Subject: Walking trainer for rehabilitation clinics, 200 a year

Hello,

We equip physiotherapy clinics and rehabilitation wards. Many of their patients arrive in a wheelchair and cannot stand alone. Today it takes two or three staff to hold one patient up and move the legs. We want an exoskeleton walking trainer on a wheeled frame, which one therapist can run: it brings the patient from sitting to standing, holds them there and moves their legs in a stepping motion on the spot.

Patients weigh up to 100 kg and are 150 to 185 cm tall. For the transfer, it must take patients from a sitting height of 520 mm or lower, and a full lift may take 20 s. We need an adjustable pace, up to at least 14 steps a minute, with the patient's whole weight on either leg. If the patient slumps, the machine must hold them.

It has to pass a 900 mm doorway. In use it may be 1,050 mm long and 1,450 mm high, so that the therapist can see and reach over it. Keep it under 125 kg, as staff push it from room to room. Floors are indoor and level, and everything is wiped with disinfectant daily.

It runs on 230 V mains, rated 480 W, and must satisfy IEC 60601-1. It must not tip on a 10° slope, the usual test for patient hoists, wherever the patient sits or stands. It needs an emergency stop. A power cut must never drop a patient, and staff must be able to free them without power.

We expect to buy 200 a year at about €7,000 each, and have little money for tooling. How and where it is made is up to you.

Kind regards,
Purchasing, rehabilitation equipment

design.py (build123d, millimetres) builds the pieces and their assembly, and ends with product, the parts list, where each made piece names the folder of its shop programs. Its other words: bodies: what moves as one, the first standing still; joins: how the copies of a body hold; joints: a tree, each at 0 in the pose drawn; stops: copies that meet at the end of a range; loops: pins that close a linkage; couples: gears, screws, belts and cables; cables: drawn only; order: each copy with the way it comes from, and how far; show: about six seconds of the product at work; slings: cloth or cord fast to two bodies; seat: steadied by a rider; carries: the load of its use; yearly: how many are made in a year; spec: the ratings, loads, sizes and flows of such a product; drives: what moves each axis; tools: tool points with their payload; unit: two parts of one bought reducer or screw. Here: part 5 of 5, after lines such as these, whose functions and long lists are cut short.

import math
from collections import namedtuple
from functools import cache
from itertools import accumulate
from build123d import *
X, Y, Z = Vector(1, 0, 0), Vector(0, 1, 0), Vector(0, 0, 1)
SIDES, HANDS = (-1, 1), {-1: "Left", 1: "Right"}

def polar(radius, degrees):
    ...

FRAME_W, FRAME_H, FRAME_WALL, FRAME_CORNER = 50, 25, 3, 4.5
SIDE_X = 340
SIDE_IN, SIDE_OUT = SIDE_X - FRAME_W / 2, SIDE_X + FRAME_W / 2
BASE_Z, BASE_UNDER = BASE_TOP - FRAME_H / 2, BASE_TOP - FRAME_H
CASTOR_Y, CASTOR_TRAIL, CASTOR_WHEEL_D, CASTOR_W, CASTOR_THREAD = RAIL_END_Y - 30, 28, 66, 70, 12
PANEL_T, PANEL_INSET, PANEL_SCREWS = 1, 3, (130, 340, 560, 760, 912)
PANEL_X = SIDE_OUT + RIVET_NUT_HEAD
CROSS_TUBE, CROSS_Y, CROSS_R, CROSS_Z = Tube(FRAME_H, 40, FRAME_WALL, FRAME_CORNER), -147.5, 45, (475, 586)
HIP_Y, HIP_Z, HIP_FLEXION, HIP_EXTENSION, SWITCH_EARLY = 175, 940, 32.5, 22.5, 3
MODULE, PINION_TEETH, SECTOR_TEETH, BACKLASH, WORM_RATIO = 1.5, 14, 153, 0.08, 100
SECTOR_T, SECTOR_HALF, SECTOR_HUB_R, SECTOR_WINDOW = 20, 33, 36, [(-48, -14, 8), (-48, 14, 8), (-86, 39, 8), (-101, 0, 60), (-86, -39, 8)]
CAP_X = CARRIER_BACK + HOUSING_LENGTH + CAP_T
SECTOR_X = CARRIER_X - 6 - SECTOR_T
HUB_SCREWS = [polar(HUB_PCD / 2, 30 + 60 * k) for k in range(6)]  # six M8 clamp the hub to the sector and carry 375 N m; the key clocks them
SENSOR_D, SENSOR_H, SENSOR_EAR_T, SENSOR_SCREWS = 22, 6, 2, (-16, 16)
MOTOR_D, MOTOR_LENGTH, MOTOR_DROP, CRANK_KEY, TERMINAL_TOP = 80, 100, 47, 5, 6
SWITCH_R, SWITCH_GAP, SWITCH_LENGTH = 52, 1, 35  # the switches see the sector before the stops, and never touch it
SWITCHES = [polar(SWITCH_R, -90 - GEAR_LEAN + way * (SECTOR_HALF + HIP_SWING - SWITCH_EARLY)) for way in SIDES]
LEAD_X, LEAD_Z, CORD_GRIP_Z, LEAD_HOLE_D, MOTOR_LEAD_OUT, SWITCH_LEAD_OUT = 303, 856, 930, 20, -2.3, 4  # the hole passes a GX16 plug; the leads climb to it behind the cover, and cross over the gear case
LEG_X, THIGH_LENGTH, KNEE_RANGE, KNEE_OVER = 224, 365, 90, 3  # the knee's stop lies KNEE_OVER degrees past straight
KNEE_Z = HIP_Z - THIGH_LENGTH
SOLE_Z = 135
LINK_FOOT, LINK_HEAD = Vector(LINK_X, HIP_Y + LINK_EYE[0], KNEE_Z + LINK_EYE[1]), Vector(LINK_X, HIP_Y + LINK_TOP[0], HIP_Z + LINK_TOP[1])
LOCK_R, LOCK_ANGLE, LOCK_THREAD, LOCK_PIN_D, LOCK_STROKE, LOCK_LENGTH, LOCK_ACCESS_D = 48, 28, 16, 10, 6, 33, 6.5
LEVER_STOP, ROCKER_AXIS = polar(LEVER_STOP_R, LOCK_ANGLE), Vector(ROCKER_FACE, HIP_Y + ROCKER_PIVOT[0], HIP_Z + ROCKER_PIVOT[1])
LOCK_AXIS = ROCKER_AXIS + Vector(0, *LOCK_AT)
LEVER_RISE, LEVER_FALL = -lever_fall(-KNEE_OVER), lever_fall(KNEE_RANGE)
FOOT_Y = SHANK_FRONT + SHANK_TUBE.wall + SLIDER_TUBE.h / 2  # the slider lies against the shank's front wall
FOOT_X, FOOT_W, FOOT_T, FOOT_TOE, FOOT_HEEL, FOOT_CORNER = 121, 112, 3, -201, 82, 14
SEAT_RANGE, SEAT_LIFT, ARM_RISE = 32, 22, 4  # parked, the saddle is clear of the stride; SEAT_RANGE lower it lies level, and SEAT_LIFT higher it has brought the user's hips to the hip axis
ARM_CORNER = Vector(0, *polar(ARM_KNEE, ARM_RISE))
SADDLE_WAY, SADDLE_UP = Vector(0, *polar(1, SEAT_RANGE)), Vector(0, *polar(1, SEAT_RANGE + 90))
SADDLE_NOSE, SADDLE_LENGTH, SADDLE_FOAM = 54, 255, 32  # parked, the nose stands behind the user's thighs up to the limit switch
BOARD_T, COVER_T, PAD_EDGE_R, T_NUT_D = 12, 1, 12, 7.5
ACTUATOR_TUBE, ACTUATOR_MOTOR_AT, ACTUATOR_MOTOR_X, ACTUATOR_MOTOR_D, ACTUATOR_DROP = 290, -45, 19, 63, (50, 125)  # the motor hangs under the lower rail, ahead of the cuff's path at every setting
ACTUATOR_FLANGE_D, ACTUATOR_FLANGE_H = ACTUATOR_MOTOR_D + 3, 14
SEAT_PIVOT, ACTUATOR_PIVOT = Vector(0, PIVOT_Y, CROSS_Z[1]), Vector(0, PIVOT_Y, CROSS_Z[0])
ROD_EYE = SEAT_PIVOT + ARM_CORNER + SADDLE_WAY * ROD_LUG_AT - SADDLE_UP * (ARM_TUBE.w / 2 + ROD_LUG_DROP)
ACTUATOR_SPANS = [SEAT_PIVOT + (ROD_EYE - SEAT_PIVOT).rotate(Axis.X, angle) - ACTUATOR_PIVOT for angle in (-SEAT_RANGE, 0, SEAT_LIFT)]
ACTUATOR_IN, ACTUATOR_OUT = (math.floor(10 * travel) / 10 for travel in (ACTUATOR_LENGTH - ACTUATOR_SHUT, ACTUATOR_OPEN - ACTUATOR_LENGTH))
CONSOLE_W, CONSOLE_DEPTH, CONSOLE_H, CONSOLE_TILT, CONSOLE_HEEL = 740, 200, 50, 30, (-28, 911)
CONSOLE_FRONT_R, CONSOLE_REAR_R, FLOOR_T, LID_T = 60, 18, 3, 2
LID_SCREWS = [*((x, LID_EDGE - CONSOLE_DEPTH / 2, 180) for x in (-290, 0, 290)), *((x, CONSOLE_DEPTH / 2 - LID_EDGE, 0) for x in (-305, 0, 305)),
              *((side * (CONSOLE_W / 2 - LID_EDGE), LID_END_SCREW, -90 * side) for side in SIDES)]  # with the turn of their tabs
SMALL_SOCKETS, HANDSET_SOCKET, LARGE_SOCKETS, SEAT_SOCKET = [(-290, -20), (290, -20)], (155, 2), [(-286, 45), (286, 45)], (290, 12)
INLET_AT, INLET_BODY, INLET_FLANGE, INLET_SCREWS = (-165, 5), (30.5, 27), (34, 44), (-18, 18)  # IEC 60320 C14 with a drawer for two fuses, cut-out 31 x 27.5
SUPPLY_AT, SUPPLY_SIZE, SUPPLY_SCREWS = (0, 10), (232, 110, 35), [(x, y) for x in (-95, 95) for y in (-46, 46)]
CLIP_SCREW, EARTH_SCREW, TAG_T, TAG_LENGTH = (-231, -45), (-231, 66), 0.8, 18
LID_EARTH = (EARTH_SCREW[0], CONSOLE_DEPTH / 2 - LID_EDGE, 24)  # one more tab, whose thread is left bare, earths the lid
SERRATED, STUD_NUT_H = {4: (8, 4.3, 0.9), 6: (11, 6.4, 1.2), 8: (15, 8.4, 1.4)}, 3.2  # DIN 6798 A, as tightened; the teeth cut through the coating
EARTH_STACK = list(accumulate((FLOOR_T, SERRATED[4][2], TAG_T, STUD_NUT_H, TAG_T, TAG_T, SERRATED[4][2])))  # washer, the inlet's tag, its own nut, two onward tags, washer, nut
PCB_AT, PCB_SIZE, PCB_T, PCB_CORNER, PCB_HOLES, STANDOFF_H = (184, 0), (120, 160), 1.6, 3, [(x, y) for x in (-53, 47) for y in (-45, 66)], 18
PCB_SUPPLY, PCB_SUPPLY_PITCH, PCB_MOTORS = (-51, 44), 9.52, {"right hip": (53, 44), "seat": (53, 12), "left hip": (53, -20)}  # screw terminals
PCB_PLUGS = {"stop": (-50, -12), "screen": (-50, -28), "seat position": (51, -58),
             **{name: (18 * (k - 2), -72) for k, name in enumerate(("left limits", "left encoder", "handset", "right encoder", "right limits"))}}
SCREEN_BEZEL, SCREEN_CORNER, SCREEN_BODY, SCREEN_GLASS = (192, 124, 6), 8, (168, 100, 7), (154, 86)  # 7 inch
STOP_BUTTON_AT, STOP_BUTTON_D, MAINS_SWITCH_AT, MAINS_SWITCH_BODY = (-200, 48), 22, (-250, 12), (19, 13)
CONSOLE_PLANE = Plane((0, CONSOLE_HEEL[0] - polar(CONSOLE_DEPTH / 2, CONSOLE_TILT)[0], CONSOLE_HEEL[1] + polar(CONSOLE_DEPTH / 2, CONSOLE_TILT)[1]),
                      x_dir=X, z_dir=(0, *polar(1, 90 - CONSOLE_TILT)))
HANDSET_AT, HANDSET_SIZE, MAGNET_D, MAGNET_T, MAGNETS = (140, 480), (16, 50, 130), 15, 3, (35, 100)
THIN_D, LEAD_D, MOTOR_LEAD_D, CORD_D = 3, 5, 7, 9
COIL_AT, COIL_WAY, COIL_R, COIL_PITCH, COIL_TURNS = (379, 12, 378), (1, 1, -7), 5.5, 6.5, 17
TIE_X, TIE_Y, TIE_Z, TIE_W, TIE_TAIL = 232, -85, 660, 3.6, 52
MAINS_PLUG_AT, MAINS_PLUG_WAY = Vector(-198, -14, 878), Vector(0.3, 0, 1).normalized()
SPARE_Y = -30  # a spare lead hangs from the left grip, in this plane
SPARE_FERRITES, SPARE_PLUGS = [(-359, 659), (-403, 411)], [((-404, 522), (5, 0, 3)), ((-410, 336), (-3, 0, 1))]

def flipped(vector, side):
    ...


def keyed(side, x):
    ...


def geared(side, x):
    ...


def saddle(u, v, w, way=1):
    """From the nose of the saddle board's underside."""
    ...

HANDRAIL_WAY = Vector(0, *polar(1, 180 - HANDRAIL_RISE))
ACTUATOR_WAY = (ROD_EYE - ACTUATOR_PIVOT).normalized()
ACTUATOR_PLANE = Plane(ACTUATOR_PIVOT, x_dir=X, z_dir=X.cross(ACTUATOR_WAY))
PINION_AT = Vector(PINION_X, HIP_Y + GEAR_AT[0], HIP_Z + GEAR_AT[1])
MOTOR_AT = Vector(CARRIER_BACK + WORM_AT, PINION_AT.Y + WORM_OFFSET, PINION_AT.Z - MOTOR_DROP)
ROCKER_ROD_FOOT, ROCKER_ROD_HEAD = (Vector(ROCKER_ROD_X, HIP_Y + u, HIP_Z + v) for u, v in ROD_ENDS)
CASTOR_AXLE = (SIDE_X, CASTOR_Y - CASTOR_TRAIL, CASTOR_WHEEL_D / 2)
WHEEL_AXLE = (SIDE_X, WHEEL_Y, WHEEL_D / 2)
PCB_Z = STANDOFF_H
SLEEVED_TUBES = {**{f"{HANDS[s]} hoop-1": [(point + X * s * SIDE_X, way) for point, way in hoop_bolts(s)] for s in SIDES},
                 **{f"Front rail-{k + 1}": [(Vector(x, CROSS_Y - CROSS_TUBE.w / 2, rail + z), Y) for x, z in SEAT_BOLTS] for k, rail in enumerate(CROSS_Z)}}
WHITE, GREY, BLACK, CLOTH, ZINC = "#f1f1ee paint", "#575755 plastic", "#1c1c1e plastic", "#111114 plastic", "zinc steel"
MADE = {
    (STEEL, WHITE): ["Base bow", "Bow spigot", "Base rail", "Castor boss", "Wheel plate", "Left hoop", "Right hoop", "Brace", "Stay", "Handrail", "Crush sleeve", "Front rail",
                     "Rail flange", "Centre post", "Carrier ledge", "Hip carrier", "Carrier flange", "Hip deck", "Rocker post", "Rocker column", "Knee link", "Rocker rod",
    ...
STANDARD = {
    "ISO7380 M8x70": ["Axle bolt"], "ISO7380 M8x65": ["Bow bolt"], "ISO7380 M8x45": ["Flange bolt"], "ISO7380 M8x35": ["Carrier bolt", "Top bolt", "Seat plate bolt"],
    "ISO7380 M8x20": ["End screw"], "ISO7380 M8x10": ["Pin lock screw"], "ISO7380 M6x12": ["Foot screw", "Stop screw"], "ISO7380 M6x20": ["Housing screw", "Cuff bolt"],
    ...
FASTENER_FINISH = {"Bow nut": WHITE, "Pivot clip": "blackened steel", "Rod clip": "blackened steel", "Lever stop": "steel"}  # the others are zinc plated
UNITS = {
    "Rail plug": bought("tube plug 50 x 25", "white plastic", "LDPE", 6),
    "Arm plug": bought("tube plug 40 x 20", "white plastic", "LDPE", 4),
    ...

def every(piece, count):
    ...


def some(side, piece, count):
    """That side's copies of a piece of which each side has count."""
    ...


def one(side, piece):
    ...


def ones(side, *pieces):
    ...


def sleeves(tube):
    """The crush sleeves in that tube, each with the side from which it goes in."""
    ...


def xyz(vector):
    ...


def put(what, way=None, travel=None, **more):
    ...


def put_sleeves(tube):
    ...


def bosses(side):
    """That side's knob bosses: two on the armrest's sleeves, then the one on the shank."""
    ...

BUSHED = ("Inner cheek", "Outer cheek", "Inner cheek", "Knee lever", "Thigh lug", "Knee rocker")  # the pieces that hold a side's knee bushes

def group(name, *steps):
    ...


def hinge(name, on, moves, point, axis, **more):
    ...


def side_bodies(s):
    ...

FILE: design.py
def side_joints(s):
    hand = HANDS[s].lower()
    unlocked = {f"{hand} hip": 0, f"{hand} lock": LOCK_STROKE}
    return [
        hinge(f"{hand} hip", "frame", f"{hand} thigh", (s * LEG_X, HIP_Y, HIP_Z), -X, range=[-HIP_EXTENSION, HIP_FLEXION], after={f"{hand} lever": 0}),
        hinge(f"{hand} knee", f"{hand} thigh", f"{hand} shank", (s * LEG_X, HIP_Y, KNEE_Z), X, range=[-KNEE_OVER, KNEE_RANGE], after=unlocked),
        hinge(f"{hand} rocker rod", f"{hand} thigh", f"{hand} rocker rod", flipped(ROCKER_ROD_FOOT, s), X),
        hinge(f"{hand} rocker", "frame", f"{hand} rocker", flipped(ROCKER_AXIS, s), X),
        hinge(f"{hand} lever", f"{hand} rocker", f"{hand} lever", flipped(ROCKER_AXIS, s), -X, range=[-round(LEVER_RISE, 2), round(LEVER_FALL, 2)],
              holds_by=ones(s, "Lock pin", "Knee lever"), after=unlocked),
        {"name": f"{hand} lock", "type": "slide", "on": f"{hand} rocker", "moves": f"{hand} lock", "at": xyz(flipped(LOCK_AXIS, s)), "axis": [s, 0, 0], "range": [0, LOCK_STROKE],
         "holds_by": ones(s, "Lock body", "Lock pin")},
        hinge(f"{hand} link", f"{hand} shank", f"{hand} link", flipped(LINK_FOOT, s), X),
        hinge(f"{hand} pinion", "frame", f"{hand} pinion", flipped(PINION_AT, s), -X),
        hinge(f"{hand} rotor", "frame", f"{hand} rotor", flipped(MOTOR_AT, s), Z),
        hinge(f"{hand} front wheel", "frame", f"{hand} front wheel", flipped(WHEEL_AXLE, s), X),
        hinge(f"{hand} castor", "frame", f"{hand} castor", (s * SIDE_X, CASTOR_Y, BASE_UNDER), Z),
        hinge(f"{hand} rear wheel", f"{hand} castor", f"{hand} rear wheel", flipped(CASTOR_AXLE, s), X),
    ]


def side_joins(s):
    """Welds are MIG fillets, dressed before powder coating; those of thigh, lug and slider are welded right through, and their toes ground. Screws in the hip units, legs and seat get medium threadlocker, unless they have a lock nut."""
    joins = {
        "weld": [("Base rail", "hoop"), ("Base rail", "Brace"), ("Brace", "hoop"), ("Stay", "hoop"), ("Handrail", "hoop"), ("Castor boss", "Base rail"), ("Hip carrier", "Hip deck"),
                 ("Rocker post", "Hip carrier"), ("Rocker column", "Rocker post"), ("Rocker column", "Hip carrier"), ("Rocker column", "Hip deck"),
                 ("Thigh hub", "Thigh"), ("Thigh lug", "Thigh"), ("Thigh lug", "Thigh hub"), ("Knee block", "Thigh"), ("Knee stop", "Shank"), ("Shank collar", "Shank"), ("Inner cheek", "Shank"), ("Slider", "Foot bracket"),
                 ("Heel cup", "Footplate"), ("Grip post", "Arm plate"), ("Rear post", "Arm plate"), ("Belt bracket", "Arm plate")],
        # Plugs hold by their ribs and keys by P9 keyways; both are drawn size on size
        "press": [("Rail plug", "Base rail"), ("Rail grip", "Handrail"), ("Post grip", "Grip post"), ("Hip key", "Hip shaft"), ("Pinion key", "Pinion"),
                  ("Rocker bush", "Knee rocker"), ("Lever stop", "Knee rocker")],
        "snap": [("Shaft circlip", "Hip shaft"), ("Pinion circlip", "Pinion"), ("Grommet", "hip cover")],
        # Covers are also stapled, linings and knee pads sewn in, and cuff pads and side pads held on by hook and loop
        "glue": [("Arm foam", "Arm board"), ("Arm cover", "Arm board"), ("cuff pad", "Cuff shell"), ("Shin lining", "cuff pad"), ("Magnet holder", "Hip shaft"),
                 ("Angle magnet", "Magnet holder"), ("Nut sponge", "Nut plate")],
        # Leg straps, and the belt's padding on its right, open by hook and loop to let the user in; buckles and webbing carry the load
        "sew": [("Leg strap", "cuff pad")],
        # The instep strap runs through both slots, round their upper bars, and closes by hook and loop; its fixed end is sewn round the ring, with a seam that is drawn short
        "tie": [("Instep strap", "Strap ring"), ("Instep strap", "Footplate"), ("Belly strap", "Belt bracket"), ("Belt loop", "Belt bracket")],
    }
    return [*([one(s, a), one(s, b), how] for how, pairs in joins.items() for a, b in pairs),
            [one(s, "Bow spigot"), "Base bow-1", "weld"], [one(s, "Seat bush"), "Seat hub-1", "press"],
            *([one(s, "Rail flange"), rail, "weld"] for rail in every("Front rail", 2)),
            *([ledge, one(s, "hoop"), "weld"] for ledge in some(s, "Carrier ledge", 2)),
            *([piece, one(s, "Hip carrier"), "weld"] for piece in (*some(s, "Carrier flange", 2), *some(s, "Stop sleeve", 2))),
            *([piece, one(s, "Hip deck"), "weld"] for piece in (*some(s, "Carrier flange", 2), *some(s, "Post sleeve", 2))),
            *([boss, tube, "weld"] for boss, tube in zip(bosses(s), (*some(s, "Post sleeve", 2), one(s, "Shank")))),
            [one(s, "Cord grip"), some(s, "Carrier flange", 2)[0], "snap"],
            *([dowel, piece, "press"] for dowel in some(s, "Cheek dowel", 2) for piece in ones(s, "Shank", "Inner cheek", "Outer cheek")),
            *([inner, one(s, "Hip shaft"), "press"] for inner in some(s, "Bearing inner ring", 2)),
            *([bush, one(s, piece), "press"] for bush, piece in zip(some(s, "Knee bush", len(BUSHED)), BUSHED)),
            *([gusset, piece, "weld"] for gusset in some(s, "Thigh gusset", 2) for piece in ones(s, "Thigh", "Thigh hub")),
            *(join for strap in some(s, "Calf strap", 2) for join in ([strap, one(s, "cuff pad"), "sew"], [strap, one(s, "Calf buckle"), "tie"])),
            *([strap, buckle, "tie"] for strap, buckle in zip(ones(s, "Belly strap", "Belt loop"), every("Belt buckle", 2))),
            *([pad, one(s, "cuff pad"), "glue"] for pad in some(s, "Knee pad", 2)),
            *([nut, one(s, "hoop"), "crimp"] for nut in some(s, "Panel nut", 2 * len(PANEL_SCREWS))),
            *([nut, one(s, "hip cover"), "press"] for nut in some(s, "Cover nut", 3)),
            *([nut, one(s, "Arm board"), "press"] for nut in some(s, "Arm nut", 4)),
            *([one(s, strap), "Waist belt-1", "sew"] for strap in ("Belt loop", "Leg strap")),
            [some(s, "Side pad", 2)[0], one(s, "hip cover"), "glue"], *([some(s, "Side pad", 2)[1], other, "glue"] for other in (some(s, "Side pad", 2)[0], one(s, "Leg strap")))]


def side_frame_steps(s):
    out = s * X
    return group(f"{HANDS[s]} side frame", put(one(s, "Base rail")), put(one(s, "Castor boss"), -Z, 30), put(one(s, "hoop"), Z, 30), *put_sleeves(one(s, "hoop")),
                 put([one(s, "Stay"), *some(s, "Carrier ledge", 2)], out, 60), put(one(s, "Brace"), out, 60), put(one(s, "Handrail"), HANDRAIL_WAY, 30), put(one(s, "Rail plug"), Y, 20),
                 put(some(s, "Panel nut", 2 * len(PANEL_SCREWS)), out, 15))


def wheel_steps(s):
    out, (inner, outer) = s * X, some(s, "Wheel plate", 2)
    return [put(outer, out, 20), put(some(s, "Bow bolt", 2), out, 80), put(inner, -out, 20), put(some(s, "Bow nut", 2), -out, 20),
            put(ones(s, "Front wheel", "Wheel sleeve"), -Z, 80), put(one(s, "Axle bolt"), out, 80), put(one(s, "Axle nut"), -out, 20),
            put([*ones(s, "Castor stem", "Castor body", "Castor wheels"), *some(s, "Castor disc", 2)], -Z, 30)]


def hip_steps(s):
    out, hand = s * X, HANDS[s]
    bearings = [list(rings) for rings in zip(some(s, "Bearing outer ring", 2), some(s, "Bearing inner ring", 2))]
    return [
        group(f"{hand} hip unit", put(one(s, "Hip carrier")), put(some(s, "Stop sleeve", 2), -out, 20), put(some(s, "Carrier flange", 2), out, 20), put(one(s, "Hip deck"), Z, 20),
              put(one(s, "Rocker column"), -out, 20), put(one(s, "Rocker post"), -out, 20),
              put(some(s, "Post sleeve", 2), Z, 20), put(bosses(s)[:2], Y, 25),
              group(f"{hand} spindle", put(one(s, "Bearing housing")), put(bearings[0], out, 80), put(one(s, "Hip shaft"), -out, 90),
                    put(one(s, "Magnet holder"), out, 20), put(one(s, "Angle magnet"), out, 20),
                    put(ones(s, "Inner spacer", "Outer spacer"), out, 70), put(bearings[1], out, 30), put(one(s, "Shaft circlip"), out, 20),
                    put(one(s, "Bearing cap"), out, 20), put([*some(s, "Cap screw", 4), one(s, "Angle sensor")], out, 25), put(some(s, "Sensor screw", 2), out, 15)),
              put(f"@{hand} spindle", out, 180), put(some(s, "Housing screw", 4), -out, 100),
              group(f"{hand} pinion", put(one(s, "Pinion")), put(one(s, "Pinion key"), geared(s, 0).x_axis.direction, 10)),
              group(f"{hand} gearmotor", put(ones(s, "gear case", "Hip motor", "Hip armature", "Worm wheel")), put(f"@{hand} pinion", -out, 95), put(one(s, "Pinion circlip"), out, 20)),
              put(f"@{hand} gearmotor", out, 140), put(some(s, "Gearbox screw", 4), -out, 100),
              put(some(s, "Limit switch", 2), out, 110), put(some(s, "Switch nut", 4)[:2], out, 100), put(some(s, "Switch nut", 4)[2:], -out, 100),
              put(one(s, "Hip key"), keyed(s, 0).x_axis.direction, 10), put(one(s, "Gear sector"), path=[xyz(-out * 66), [0, 0, -160]]),
              put(one(s, "gear guard"), -out, 100), put(some(s, "Stop screw", 2), -out, 30), put(one(s, "Cord grip"), -Y, 15)),
        put(f"@{hand} hip unit", path=[xyz(-out * 185), [0, 600, 0]]), put(some(s, "Carrier shim", 2), out, 30),
        put(some(s, "Carrier washer", 4)[:3], Y, 15), put(some(s, "Carrier washer", 4)[3], -Y, 15), put(some(s, "Carrier bolt", 3), Y, 45), put(one(s, "Top bolt"), -Y, 45)]


def leg_steps(s):
    out, hand, (inner_bush, outer_bush, link_bush, lever_bush, lug_bush, rocker_bush) = s * X, HANDS[s], some(s, "Knee bush", len(BUSHED))
    return [
        group(f"{hand} leg", put(one(s, "Shank")), put(one(s, "Knee stop"), -Y, 20), put(one(s, "Shank collar"), -Z, 30), put(bosses(s)[2], Y, 20), put(one(s, "Inner cheek"), -out, 20), put([inner_bush, link_bush], out, 15),
              group(f"{hand} nut plate", put(one(s, "Nut plate")), put(one(s, "Nut sponge"), Y, 20)), put(f"@{hand} nut plate", Z, 120),
              put(one(s, "Cuff bracket"), -Y, 20), put(some(s, "Cuff bolt", 2), -Y, 20), put(some(s, "Cheek dowel", 2), out, 60),
              group(f"{hand} outer cheek", put(one(s, "Outer cheek")), put(outer_bush, -out, 15)), put(f"@{hand} outer cheek", out, 20),
              *(put(some(s, "Cheek screw", 4)[2 * (way > 0):][:2], way * out, 20) for way in SIDES),
              group(f"{hand} thigh", put(one(s, "Thigh")), put(one(s, "Thigh hub"), Z, 30), put(some(s, "Thigh gusset", 2), Y, 30), put(one(s, "Thigh lug"), -Y, 30),
                    put(one(s, "Knee block"), -Z, 45), put(lug_bush, out, 15)), put(f"@{hand} thigh", Z, 70),
              put(one(s, "Knee pin"), -out, 70), put(one(s, "Knee washer"), out, 10), put(one(s, "Knee screw"), out, 20), put(one(s, "Pin lock screw"), Y, 20),
              group(f"{hand} foot", put(one(s, "Foot bracket")), put(one(s, "Slider"), Z, 20),
                    group(f"{hand} footplate", put(one(s, "Footplate")), put(one(s, "Heel cup"), Z, 20)), put(f"@{hand} footplate", Z, 270), put(some(s, "Foot screw", 2), Z, 20)),
              put(f"@{hand} foot", -Z, 195), put(one(s, "Slider bolt"), -Y, 50), put(ones(s, "Slider nut", "Slider knob"), Y, 25),
              put(one(s, "Cuff shell"), Y, 150), put(some(s, "Shell washer", 2), -Y, 15), put(some(s, "Shell screw", 2), -Y, 20),
              put(one(s, "cuff pad"), Y, 180), put(one(s, "Shin lining"), Y, 130),
              group(f"{hand} calf straps", put(one(s, "Calf buckle")), put(some(s, "Calf strap", 2), in_place="threaded")), put(f"@{hand} calf straps", Y, 110),
              put(one(s, "Instep strap"), in_place="threaded"), put(one(s, "Strap ring"), in_place="threaded")),
        put(f"@{hand} leg", path=[xyz(-out * 50), [0, 500, 0]]), put(one(s, "End washer"), -out, 20), put(one(s, "End screw"), -out, 30), put(some(s, "Hub screw", len(HUB_SCREWS)), -out, 70),
        put(one(s, "Knee link"), -Y, 150), put(one(s, "Link pin"), -out, 40), put(one(s, "Link nut"), out, 20), put(one(s, "Rocker rod"), -Z, 150), put(one(s, "Lug pin"), -out, 40),
        group(f"{hand} rocker", put(one(s, "Knee rocker")), put([rocker_bush, one(s, "Rocker bush")], out, 25), put(one(s, "Lever stop"), -out, 20), put(ones(s, "Lock body", "Lock pin"), out, 25)),
        put(f"@{hand} rocker", -out, 50), put(one(s, "Rocker pin"), -out, 40),
        group(f"{hand} lever", put(one(s, "Knee lever")), put(lever_bush, out, 15)), put(f"@{hand} lever", -out, 20), put(ones(s, "Rocker screw", "Guide pin"), -out, 45)]


def cover_steps(s):
    out, hand = s * X, HANDS[s]
    return [group(f"{hand} cover", put(one(s, "hip cover")), put(some(s, "Cover nut", 3), -Z, 20), put(one(s, "Grommet"), -Y, 15)),
            put(f"@{hand} cover", -out, 135), put(some(s, "Cover screw", 3), Z, 20),
            put(one(s, "Side panel"), out, 20), put(some(s, "Panel screw", 2 * len(PANEL_SCREWS)), out, 15)]


def armrest_steps(s):
    hand = HANDS[s]
    return [group(f"{hand} armrest", put(one(s, "Arm plate")), put(ones(s, "Grip post"), Z, 130), put(ones(s, "Rear post", "Belt bracket"), -Z, 20),
                  group(f"{hand} arm pad", put(one(s, "Arm board")), put(some(s, "Arm nut", 4), Z, 20), put(one(s, "Arm foam"), Z, 20), put(one(s, "Arm cover"), Z, 60)),
                  put(f"@{hand} arm pad", Z, 140), put(some(s, "Arm screw", 4), -Z, 25), put(one(s, "Post grip"), Z, 130)),
            put(f"@{hand} armrest", Z, 130), put(some(s, "Star knob", 2), Y, 40), put(one(s, "Rail grip"), -s * X, 160),
            put(some(s, "Side pad", 2)[0], -s * X, 30)]


def strap_steps(s):
    return [put(ones(s, "Belt loop", "Belly strap"), in_place="threaded"), put(one(s, "Leg strap"), -s * X, 30), put([some(s, "Side pad", 2)[1], some(s, "Knee pad", 2)[0]], -s * X, 30),
            put(some(s, "Knee pad", 2)[1], s * X, 30)]


UP, DOWN = CONSOLE_PLANE.z_dir, -CONSOLE_PLANE.z_dir
LID_TABS = every("Lid tab", len(LID_SCREWS) + 1)
FRAME_STEPS = [
    *map(side_frame_steps, SIDES),
    group("front rails", put("Front rail-1"), put("Centre post-1", Z, 20), put("Front rail-2", Z, 20),
          *put_sleeves("Front rail-1"), *put_sleeves("Front rail-2"), put(every("Rail flange", 2), Y, 20)),
    group("bow", put("Base bow-1"), put(every("Bow spigot", 2), Y, 20)),
    put("@Left side frame"), put("@front rails", -Y, 150), put("@Right side frame", X, 80), put(every("Flange bolt", 4), -Y, 50), put(every("Flange nut", 4), Y, 20),
    put("@bow", -Y, 80)]
SEAT_STEPS = [
    *(step for k in SIDES for step in (group(f"clevis {k + 2}", put(one(k, "Seat plate")), put(some(k, "Seat lug", 2), Y, 20)), put(f"@clevis {k + 2}", Y, 40))),
    put(every("Seat plate bolt", 8), -Y, 45),
    group("seat", put("Seat arm-1"), put("Seat hub-1", X, 40), put("Rod lug-1", -SADDLE_UP, 20), put("Saddle plate-1", SADDLE_UP, 20),
          put("Seat bush-1", -X, 20), put("Seat bush-2", X, 20), put("Arm plug-1", -ARM_CORNER.normalized(), 20), put("Arm plug-2", SADDLE_WAY, 20),
          group("saddle", put("Saddle board-1"), put(every("Saddle nut", 4), SADDLE_UP, 20), put("Saddle foam-1", SADDLE_UP, 20), put("Saddle cover-1", SADDLE_UP, 55)),
          put("@saddle", SADDLE_UP, 20), put(every("Saddle screw", 4), -SADDLE_UP, 25)),
    put("@seat", Y, 400), put("Pivot pin-2", -X, 60), put("Pivot clip-2", Z, 20),
    put(["Actuator case-1", "Actuator rod-1"], path=[xyz(ACTUATOR_WAY * 3), xyz(ACTUATOR_WAY.cross(X) * 60), [0, 500, 0]]),
    put("Pivot pin-1", -X, 60), put("Pivot clip-1", Z, 20), put("Rod pin-1", -X, 35), put("Rod clip-1", -Y, 20)]
CONSOLE_STEPS = [
    group("console", put("Console floor-1"), put(every("Standoff", 4), DOWN, 25),
          put([*every("Small socket", 2), *every("Large socket", 2), "Handset socket-1", "Seat socket-1", "Mains inlet-1"], DOWN, 35),
          put([*every("Small socket nut", 3), *every("Large socket nut", 3)], UP, 20), put([*every("Inlet screw", 2), "Earth stud-1"], DOWN, 20),
          *(put(copy, UP, 25) for copy in ("Earth washer-1", "Earth tag-1", "Stud nut-2", "Earth tag-2", "Earth tag-3", "Earth washer-2", "Stud nut-3")),
          put(["Power supply-1", "Loom clip-1"], UP, 40), put([*every("Supply screw", 4), "Stud screw-1"], DOWN, 15), put("Stud nut-1", UP, 35),
          group("board", put("Controller board-1"), put(every("Half bridge", 6), UP, 10), put(every("Bridge sink", 3), UP, 10)), put("@board", UP, 30), put(every("Board screw", 4), UP, 30),
          put(every("Console bracket", 2), DOWN, 20), put(every("Floor washer", 4), UP, 15), put(every("Floor screw", 4), UP, 25),
          group("lid", put("Console top-1"), put("Console rim-1", DOWN, 20), put(LID_TABS, DOWN, 20), put("Screen gasket-1", UP, 10), put(["Touchscreen-1", "Stop button-1", "Mains switch-1"], UP, 40),
                put([*every("Screen screw", 4), "Stop button nut-1"], DOWN, 55), *(put(copy, DOWN, 30) for copy in ("Earth washer-3", "Earth tag-4", "Earth screw-1"))),
          put("Rim gasket-1", UP, 55), put("@lid", UP, 55), put(every("Lid screw", len(LID_SCREWS)), DOWN, 15)),
    put("@console", -Y, 220), put(every("Bracket washer", 4), -Y, 15), put(every("Bracket bolt", 4), -Y, 120),
    put([*every("Small plug", 2), *every("Large plug", 2), "Seat plug-1", "Handset plug-1", "Cord connector-1"], DOWN, 25),
    group("handset", put("Handset-1"), put(every("Handset magnet", 2), -X, 10)), put(["@handset"], X, 20), put("Mains plug-1", -Z, 100),
    put([*every("Lead ferrite", 2), *every("Lead plug", 2)], -X, 30), put(["Rail tie-1", "Corner tie-1", "Upright tie-1"], in_place="tied")]
BELT_STEPS = [group("belt", put("Waist belt-1"), put("Belt lining-1", Z, 110)), put("@belt", Z, 200), put(every("Belt buckle", 2), Z, 80),
              *(step for s in SIDES for step in strap_steps(s))]


def cable(d, finish, *stations):
    """A station is a point on the frame, (point, direction) or (point, direction, body); where no direction is given, the cable runs on smoothly."""
    stations = [station if len(station) == 2 or isinstance(station[-1], str) else (station, None) for station in map(tuple, stations)]
    points = [Vector(station[0]) for station in stations]
    through = []
    for k, (_, way, *body) in enumerate(stations):
        way = way or (points[k + 1] - points[k]).normalized() + (points[k] - points[k - 1]).normalized()
        through.append([body[0] if body else "frame", xyz(points[k]), xyz(Vector(way).normalized())])
    return {"d": d, "finish": finish, "through": through}


def inside(x, y, z, way=None):
    """A station on the console's axes."""
    return CONSOLE_PLANE.from_local_coords((x, y, z)), way and CONSOLE_PLANE.from_local_coords(way) - CONSOLE_PLANE.origin


def on_board(place, way=-Z, height=0):
    return inside(PCB_AT[0] + place[0], PCB_AT[1] + place[1], PCB_Z + PCB_T + height, way)


def switch_tab(u, v, way):
    return inside(MAINS_SWITCH_AT[0] + 5 * u, MAINS_SWITCH_AT[1] + 3.5 * v, CONSOLE_H - 12, way)


def from_socket(place):
    return inside(*place, 10, Z)


def from_plug(place):
    return inside(*place, -36, -Z)


LEAD_CLIMB = [(-8, LEAD_Z, Y), (0, LEAD_Z, Y), (21.5, LEAD_Z + 21.5, Z), (8, CORD_GRIP_Z - 21.5, Z), (29.5, CORD_GRIP_Z, Y), (38, CORD_GRIP_Z, Y)]  # from grommet to cord grip


def hip_cables(s):
    place, right = lambda x, y, z: (s * x, y, z), s > 0
    front, rear = (place(SECTOR_X + SECTOR_T + SWITCH_GAP + SWITCH_LENGTH + 3, HIP_Y + u, HIP_Z + v) for u, v in SWITCHES)
    motor_loop = [(303, -100, 850), (300, -70, 797), (268, -50, 800), (268, -48, 836)] if right else [(-300, -100, 850), (-310, -75, 780), (-296, -48, 770), (-292, -45, 820)]
    switch_loop = [(310, -150, 895), (314, -100, 836), (328, -82, 862), (308, -45, 868)] if right else [(-292, -150, 905), (-305, -90, 850), (-312, -40, 850)]
    sensor = [place(CAP_X + SENSOR_H / 2, HIP_Y + 2 * way, HIP_Z - SENSOR_D / 2) for way in SIDES]
    climb = lambda out: [(place(LEAD_X + out, y, z), way) for y, z, way in LEAD_CLIMB]
    return [cable(MOTOR_LEAD_D, LEAD, from_plug(LARGE_SOCKETS[right]), *motor_loop, *climb(MOTOR_LEAD_OUT), place(295, 105, 918), (place(293, MOTOR_AT.Y + 16, PINION_AT.Z + TERMINAL_TOP), -Z)),
            cable(THIN_D, LEAD, from_plug(SMALL_SOCKETS[right]), *switch_loop, *climb(SWITCH_LEAD_OUT), place(326, 102, 950), (front, -s * X)),
            cable(THIN_D, LEAD, (front, s * X), place(338, 124, 942), place(359, 152, 914), (sensor[0], Z)),
            cable(THIN_D, LEAD, (sensor[1], -Z), place(357, 179, 898), place(340, 183, 888), (rear, -s * X))]


def coil():
    """The coiled length of the handset's lead."""
    plane, rise = Plane(COIL_AT, z_dir=COIL_WAY), COIL_PITCH / math.tau
    return [(plane.from_local_coords((*polar(COIL_R, a), rise * math.radians(a))), plane.from_local_coords((*polar(COIL_R, a + 90), rise)) - plane.origin)
            for a in range(0, 360 * COIL_TURNS, 120)]


def spare_lead():
    hang = lambda *points: [(x, SPARE_Y, z) for x, z in points]
    plugs = [(Vector(x, SPARE_Y, z), Vector(way).normalized()) for (x, z), way in SPARE_PLUGS]
    ferrites = [[((x, SPARE_Y, z - way * reach), way * Z) for reach in (14, -14)] for (x, z), way in zip(SPARE_FERRITES, (1, -1))]
    over_grip = [(-378, 0, 1005), (-352, 20, 1026), (-290, 16, 1040), (-228, 14, 1078), (-230, 14, 1104), (-264, 15, 1135), (-285, 22, 1169), (-279, 36, 1183),
                 (-260, 54, 1174), (-238, 58, 1169), (-224, 40, 1162), (-243, 21, 1152), (-263, 36, 1144), (-280, 46, 1105), (-320, 36, 1048), (-362, 28, 1024), (-388, 0, 990)]
    return cable(THIN_D, LEAD, (plugs[0][0] - plugs[0][1] * 13, plugs[0][1]), plugs[0], *hang((-386, 555), (-366, 595)), *ferrites[0],
                 *hang((-365, 717), (-379, 767), (-389, 809), (-388, 857), (-385, 932)), *over_grip,
                 *hang((-396, 938), (-391, 895), (-376, 820), (-386, 780), (-411, 720), (-406, 644), (-394, 578), (-413, 490)), *ferrites[1], *hang((-418, 362)),
                 (plugs[1][0], -plugs[1][1]), (plugs[1][0] - plugs[1][1] * 13, -plugs[1][1]))


# Mains, 230 V, 2.5 A: cord, inlet with a T5A fuse in each core, double-pole rocker switch, medical power supply (2 MOPP). Screen, stop button and switch are sealed to the lid, and the lid to the floor.
# Earth goes to a stud of its own in a bare thread of the console floor, under its own nut, and on to supply and lid. Serrated washers carry it on to brackets, hip units and hoops.
# 24 V, 30 A from the power supply: two 4 mm2 wires to the board's 32 A terminal J1 and the bulk capacitors, then
#   logic rail, 24 V, 2 A fuse: relay coil, four limit switches, and the 5 V 3 A step-down for processor, screen (0.6 A), encoders, position sensors and handset;
#   drive rail, 24 V: through the relay K1, whose coil current flows through the stop button's closed contact, to a fuse for each bridge.
# What the motors give back as they slow, 14 J each at the most, goes to a brake chopper: from 26.3 V down to 25.3 it switches a resistor of 10 ohms, 7 W, across the drive rail.
# The stop button (J6) acts twice: K1 throws the drive rail from the supply onto a braking resistor, and gates switch every bridge to short its motor. A hip stops within 1 degree.
#   The processor reads button and rail, so it finds a stuck contact, and it wants a fresh start after every stop.
# Left and right hip motor, 9.6 A rated: two BTN8982TA half bridges each, a 15 A fuse, and a shunt and comparator that cut at 10.7 A; J4 and J2, 1.5 mm2 to the GX16 socket, three pins a pole, and the 7 mm lead.
# Hip encoders, 5 V: the other four pins and cores of that lead, to J9 and J11.
# Limit switches, 24 V, and angle sensors, 5 V: the 3 mm leads and GX12 sockets, to J8 and J12. An open switch or lead blocks its direction at the gates, without the processor.
# Seat actuator, 7 A, with its own end switches: the third bridge, a 10 A fuse and a cut at 8.5 A; J3, two pins a pole of its GX16 socket, and the 5 mm lead. Its potentiometer, 5 V: three more pins, to J13.
#   Hips and seat are thus known at power-up: the legs walk only with the seat parked. The seat goes down only with both legs forward in the fitting position, and they swing back under the user as it lifts.
# The processor holds the three drives together to 16 A, 384 W; with 10 W for the electronics that takes 448 W from the mains.
# Worms and screw lock themselves at rest. Without power, the legs are wound back at the motors' ends, and the actuator's collar lets the seat down.
# Touchscreen, serial: J7. Handset: J10
# The mains cord is 2.5 m long, and the wires to the lid have 150 of slack to lay it aside; both are drawn short
LEAD, LIVE, NEUTRAL, EARTH, LOOM = "black rubber", "brown plastic", "blue plastic", "#8db52a plastic", "grey plastic"
SUPPLY_END, TERMINAL_Z = SUPPLY_SIZE[0] / 2 - 14, FLOOR_T + SUPPLY_SIZE[2] - 10
LOOM_Y, LOOM_Z = CLIP_SCREW[1] - 16, FLOOR_T + 8
# The seat's lead sags under the lower rail, ahead of the cuff, with slack for the whole lift
ACTUATOR_OUTLET = ACTUATOR_PLANE.from_local_coords((ACTUATOR_MOTOR_X + ACTUATOR_FLANGE_D / 2, ACTUATOR_MOTOR_AT, -ACTUATOR_DROP[0] - ACTUATOR_FLANGE_H / 2))
CABLES = [
    cable(CORD_D, LEAD, inside(*INLET_AT, -50, -Z), (-168, -150, 855), (-177, -140, 800), ((-204, -124, 762), (-1, 0.5, 0)), (-245, -98, 800), (-272, -72, 845), (-283, -42, 880),
          (-268, -14, 910), ((-228, -9, 921), X), (-197, -12, 906), (MAINS_PLUG_AT, -MAINS_PLUG_WAY), (MAINS_PLUG_AT - MAINS_PLUG_WAY * 19, -MAINS_PLUG_WAY)),
    cable(2.5, LIVE, inside(INLET_AT[0] - INLET_BODY[0] / 2, INLET_AT[1] - 7, 20, -X), inside(-225, 2, 20), switch_tab(1, -1, Z)),
    cable(2.5, LIVE, switch_tab(-1, -1, -Z), inside(-250, -5, 20), inside(-215, -22, 24), inside(-150, -20, TERMINAL_Z), inside(-SUPPLY_END, -14, TERMINAL_Z, X)),
    cable(2.5, NEUTRAL, inside(INLET_AT[0] - INLET_BODY[0] / 2, INLET_AT[1], 20, -X), inside(-225, 12, 20), switch_tab(1, 1, Z)),
    cable(2.5, NEUTRAL, switch_tab(-1, 1, -Z), inside(-246, 24, 19), inside(-215, 27, 26), inside(-165, 16, 36), inside(-SUPPLY_END, 4, TERMINAL_Z, X)),
    cable(2.5, EARTH, inside(INLET_AT[0] - INLET_BODY[0] / 2, INLET_AT[1] + 7, 12, -X), inside(-215, 20, 9), inside(EARTH_SCREW[0], EARTH_SCREW[1] - TAG_LENGTH, EARTH_STACK[1] + 2, Y)),
    cable(2.5, EARTH, inside(EARTH_SCREW[0] + TAG_LENGTH, EARTH_SCREW[1], EARTH_STACK[3] + 2, X), inside(-180, 66, 11), inside(-150, 29, 20), inside(-SUPPLY_END, 22, TERMINAL_Z, X)),
    cable(2.5, EARTH, inside(EARTH_SCREW[0] - TAG_LENGTH, EARTH_SCREW[1], EARTH_STACK[4] + 2, -X), inside(-268, 74, 16), inside(-262, 82, 32), inside(-250, 60, 38), inside(-243, 40, 30),
          inside(-232, 50, 22), inside(LID_EARTH[0], LID_EARTH[1] - TAG_LENGTH, LID_EARTH[2] - SERRATED[4][2] - 2, Y)),
    *(cable(4, colour, inside(SUPPLY_END, y - 8, TERMINAL_Z, X), on_board((PCB_SUPPLY[0], y), X, 5))
      for colour, y in (("red plastic", PCB_SUPPLY[1] + PCB_SUPPLY_PITCH / 2), ("black plastic", PCB_SUPPLY[1] - PCB_SUPPLY_PITCH / 2))),
    *(cable(2, colour, inside(STOP_BUTTON_AT[0] + 10, STOP_BUTTON_AT[1] + 2 * k, 24, X), inside(-150, 67 + k, 26), inside(-115, 73 + k, 30, X), inside(80, 73 + k, 38, X), inside(112 + k, 50, 43),
            inside(120 + k, 10, 43), on_board((PCB_PLUGS["stop"][0], PCB_PLUGS["stop"][1] + k))) for colour, k in (("red plastic", 1.3), ("yellow plastic", -1.3))),
    cable(THIN_D, LOOM, inside(SCREEN_BODY[0] / 2, -30, 45, X), inside(118, -29, 43), on_board(PCB_PLUGS["screen"])),
    cable(THIN_D, LOOM, from_socket(SMALL_SOCKETS[0]), inside(-280, -36, 24), inside(-255, -60, 16), inside(CLIP_SCREW[0], LOOM_Y - 3, LOOM_Z + 2, X), inside(60, -68, 20, X), inside(128, -72, 38, X),
          on_board(PCB_PLUGS["left limits"])),
    cable(THIN_D, LOOM, from_socket(LARGE_SOCKETS[0]), inside(-280, 22, 28), inside(-268, -30, 22), inside(CLIP_SCREW[0], LOOM_Y + 1, LOOM_Z + 3.5, X), inside(60, -60, 22, X), inside(146, -66, 42, X),
          on_board(PCB_PLUGS["left encoder"])),
    cable(LEAD_D, LEAD, from_socket(LARGE_SOCKETS[0]), inside(-276, 20, 26), inside(-264, -32, 14), inside(CLIP_SCREW[0], LOOM_Y + 1, LOOM_Z - 2.5, X), inside(110, -60, 9, X), inside(225, -62, 9, X),
          inside(268, -42, 16, Y), on_board(PCB_MOTORS["left hip"], -X, 5)),
    cable(LEAD_D, LEAD, from_socket(LARGE_SOCKETS[1]), inside(269, 44.5, 26, -X), on_board(PCB_MOTORS["right hip"], -X, 5)),
    cable(LEAD_D, LEAD, from_socket(SEAT_SOCKET), inside(273, 12, 26, -X), on_board(PCB_MOTORS["seat"], -X, 5)),
    cable(THIN_D, LOOM, from_socket(SEAT_SOCKET), inside(286, 0, 32), inside(264, -40, 40), on_board(PCB_PLUGS["seat position"])),
    cable(THIN_D, LOOM, from_socket(LARGE_SOCKETS[1]), inside(280, 28, 36), inside(255, -35, 42), inside(216, -64, 41), on_board(PCB_PLUGS["right encoder"])),
    cable(THIN_D, LOOM, from_socket(SMALL_SOCKETS[1]), inside(276, -38, 32), inside(238, -68, 38), on_board(PCB_PLUGS["right limits"])),
    cable(THIN_D, LOOM, inside(HANDSET_SOCKET[0], HANDSET_SOCKET[1] - 6, 8, -Y), inside(178, -70, 9, -Y), inside(182, -92, 26, Z), inside(184, -82, 41, Y), on_board(PCB_PLUGS["handset"])),
    *hip_cables(-1), *hip_cables(1),
    cable(LEAD_D, LEAD, (ACTUATOR_OUTLET, (1, -0.3, -0.6), "actuator"), (95, -140, 392), (165, -147, 421), ((TIE_X, CROSS_Y, CROSS_Z[0] - (CROSS_TUBE.h + LEAD_D) / 2 - 0.3), X),
          (285, -146, 451), (316, -122, 450), ((SIDE_X - (CROSS_TUBE.w + LEAD_D) / 2 - 0.3, TIE_Y, CROSS_Z[0]), (0, 1, 0.3)), (308, -48, 505), (307, -20, 566),
          ((SIDE_IN - LEAD_D / 2 - 0.3, FRAME_H / 2, TIE_Z), Z), (311, 8, 720), (308, -14, 780), (322, -70, 812), (304, -122, 870), inside(*SEAT_SOCKET, -36, Z)),
    cable(THIN_D + 0.5, "white plastic", inside(HANDSET_SOCKET[0] + 20, HANDSET_SOCKET[1], -23, X), (206, -132, 917), (238, -130, 857), (276, -115, 767), (308, -100, 687), (339, -85, 632),
          (360, -65, 589), (365, -40, 513), (371, -10, 424), *coil(), ((386, 62, 235), Y), (374, 125, 330),
          ((PANEL_X + PANEL_T + HANDSET_SIZE[0] / 2, *HANDSET_AT), Z)),
    spare_lead(),
]


def legs(left, right):
    """Both hips at these angles, with the knees' levers locked."""
    return {"left hip": left, "right hip": right, "left lever": 0, "right lever": 0}


FITTING, FORWARD, BACKWARD = 22, 28, -18  # hip angles
SHOW = [({**legs(FITTING, FITTING), "seat lift": 0}, 0.5), ({**legs(FITTING, FITTING), "seat lift": -ACTUATOR_IN}, 0.8), ({**legs(FITTING, FITTING), "seat lift": 0}, 0.7),
        ({**legs(0, 0), "seat lift": ACTUATOR_OUT}, 0.7), ({**legs(0, 0), "seat lift": 0}, 0.5),
        (legs(FORWARD, BACKWARD), 0.7), (legs(BACKWARD, FORWARD), 0.9), (legs(FORWARD, BACKWARD), 0.9), (legs(BACKWARD, FORWARD), 0.9), (legs(0, 0), 0.6)]

product = {
    "name": "IM500 exoskeleton walking trainer",
    "yearly": 200,
    "pieces": {**{name: {"folder": name.lower().replace(" ", "_"), "material": material, "finish": finish} for (material, finish), names in MADE.items() for name in names},
               **{name: {"bought": size, "finish": FASTENER_FINISH.get(name, ZINC)} for size, names in STANDARD.items() for name in names}, **UNITS},
    "bodies": {"frame": ["Base bow-1"], **side_bodies(-1), **side_bodies(1),
               "seat": ["Seat arm-1", "Seat hub-1", "Rod lug-1", "Saddle plate-1", "Saddle board-1", "Saddle foam-1", "Saddle cover-1",
                        *every("Arm plug", 2), *every("Seat bush", 2), *every("Saddle nut", 4), *every("Saddle screw", 4)],
               "actuator": ["Actuator case-1"], "rod": ["Actuator rod-1", "Rod pin-1", "Rod clip-1"]},

    "joins": [*side_joins(-1), *side_joins(1),
              *([sleeve, tube, "weld"] for tube in SLEEVED_TUBES for sleeve, _ in sleeves(tube)),
              *([rail, "Centre post-1", "weld"] for rail in every("Front rail", 2)),
              *([lug, one(k, "Seat plate"), "weld"] for k in SIDES for lug in some(k, "Seat lug", 2)),
              *([piece, "Seat arm-1", "weld"] for piece in ("Seat hub-1", "Rod lug-1", "Saddle plate-1")),
              *([piece, "Console rim-1", "weld"] for piece in ("Console top-1", *LID_TABS)),
              *([clip, pin, "snap"] for clip, pin in zip(every("Pivot clip", 2), every("Pivot pin", 2))),
              *([plug, "Seat arm-1", "press"] for plug in every("Arm plug", 2)),
              *([nut, "Saddle board-1", "press"] for nut in every("Saddle nut", 4)),
              *([standoff, "Console floor-1", "press"] for standoff in every("Standoff", 4)),
              *(join for k, chip in enumerate(every("Half bridge", 6)) for join in ([chip, "Controller board-1", "solder"], [chip, f"Bridge sink-{k // 2 + 1}", "glue"])),
              *([piece, "Saddle board-1", "glue"] for piece in ("Saddle foam-1", "Saddle cover-1")),
              *([tie, "Front rail-1", "tie"] for tie in ("Rail tie-1", "Corner tie-1")), ["Upright tie-1", "Right hoop-1", "tie"],
              ["Belly strap-1", "Waist belt-1", "sew"], ["Belt lining-1", "Waist belt-1", "glue"], ["Rod clip-1", "Rod pin-1", "snap"], ["Mains switch-1", "Console top-1", "snap"],
              ["Cord connector-1", "Mains inlet-1", "press"],  # plugged in, and held by its contacts
              *([magnet, other, how] for magnet in every("Handset magnet", 2) for other, how in (("Handset-1", "press"), ("Side panel-2", "magnet")))],
    "joints": [*side_joints(-1), *side_joints(1),
               hinge("seat", "frame", "seat", SEAT_PIVOT, X, range=[-SEAT_RANGE, SEAT_LIFT]),
               hinge("actuator tilt", "frame", "actuator", ACTUATOR_PIVOT, X, range=[round(ACTUATOR_WAY.get_signed_angle(span, X), 1) for span in ACTUATOR_SPANS[::2]]),
               {"name": "seat lift", "type": "slide", "on": "actuator", "moves": "rod", "at": xyz(ROD_EYE), "axis": xyz(ACTUATOR_WAY), "range": [-ACTUATOR_IN, ACTUATOR_OUT]}],
    "loops": [{"between": ["rod", "seat"], "at": xyz(ROD_EYE), "axis": [1, 0, 0]},
              *({"between": [f"{HANDS[s].lower()} {body}" for body in bodies], "at": xyz(flipped(pin, s)), "axis": [1, 0, 0]}
                for s in SIDES for bodies, pin in ((("rocker rod", "rocker"), ROCKER_ROD_HEAD), (("link", "lever"), LINK_HEAD)))],
    "stops": [*({"joint": f"{HANDS[s].lower()} knee", "at": angle, "between": ones(s, *pieces)}
                for s in SIDES for angle, pieces in ((-KNEE_OVER, ("Knee stop", "Knee block")), (KNEE_RANGE, ("Lever stop", "Knee lever")))),
              *({"joint": f"{HANDS[s].lower()} hip", "at": angle, "between": [one(s, "Gear sector"), sleeve]}
                for s in SIDES for angle, sleeve in zip((HIP_FLEXION, -HIP_EXTENSION), some(s, "Stop sleeve", 2)))],
    "couples": [couple for s in SIDES for hand in [HANDS[s].lower()] for couple in (
        {"follows": f"{hand} pinion", "drive": f"{hand} hip", "ratio": -SECTOR_TEETH / PINION_TEETH, "between": ones(s, "Pinion", "Gear sector")},
        {"follows": f"{hand} rotor", "drive": f"{hand} pinion", "ratio": WORM_RATIO, "between": ones(s, "Hip armature", "Worm wheel"), "unit": True})],
    "slings": [[one(s, "Leg strap"), "frame", f"{HANDS[s].lower()} shank"] for s in SIDES],
    # Hip: 0.573 N m x 100 x 0.46 (worm) = 26.4 N m at the gearbox, x 10.93 x 0.96 (spur) = 277 N m at 16 deg/s; the current limit of 10.7 A gives the peak, and the gearbox its 29 N m.
    # 100 kg straight down on one footplate ask 190 N m under the shank or ahead of it, and 235 on the very heel; the leg's own weight adds 10.
    # Seat: 1000 N ask 5.2 kN on the middle of the lowered saddle, and 6.5 kN on its rear edge.
    # No drive has a friction brake: the bridges brake the motors, and worms and lead screw hold
    "drives": [*({"joint": f"{HANDS[s].lower()} hip", "by": ones(s, "Hip motor", "Hip armature"), "rated": 275, "peak": 305, "speed": 16, "brake": True} for s in SIDES),
               {"joint": "seat lift", "by": ["Actuator case-1", "Actuator rod-1"], "rated": 8000, "peak": 8000, "speed": 6, "brake": True}],
    "tools": [*({"on": one(s, "Footplate"), "at": [s * FOOT_X, FOOT_Y, SOLE_Z + FOOT_T], "payload_kg": 16} for s in SIDES),  # a leg of a 100 kg user
              {"on": "Saddle cover-1", "at": xyz(saddle(0, SADDLE_LENGTH / 2, BOARD_T + SADDLE_FOAM).position), "payload_kg": 100}],
    "carries": [{"on": ["Saddle cover-1"], "newtons": 1000}, {"on": every("Footplate", 2), "newtons": 1000}, {"on": every("Arm cover", 2), "newtons": 600},
                {"on": every("Belt bracket", 2), "newtons": 2000}],
    "cables": CABLES,
    "order": [*FRAME_STEPS, *(step for steps in (wheel_steps, hip_steps, leg_steps, cover_steps) for s in SIDES for step in steps(s)),
              *SEAT_STEPS, *CONSOLE_STEPS, *(step for s in SIDES for step in armrest_steps(s)), *BELT_STEPS],
    "show": [{"move": pose, "seconds": seconds} for pose, seconds in SHOW],
    # Leg length, cuff place, armrest height and rail height are set by hand and bolted or pinned; they are drawn at one setting
    # For level floors: it tips backward at 31 degrees when empty, 22 with a user of 100 kg standing, and 19 with that user on the middle of the lowered saddle, where the fitting position puts the hips (14 on its rear edge, and 12 there partway through the lift)
    "spec": {"grams": 103000, "size": [780, None, 1200], "volts": 230, "watts": 480},
}
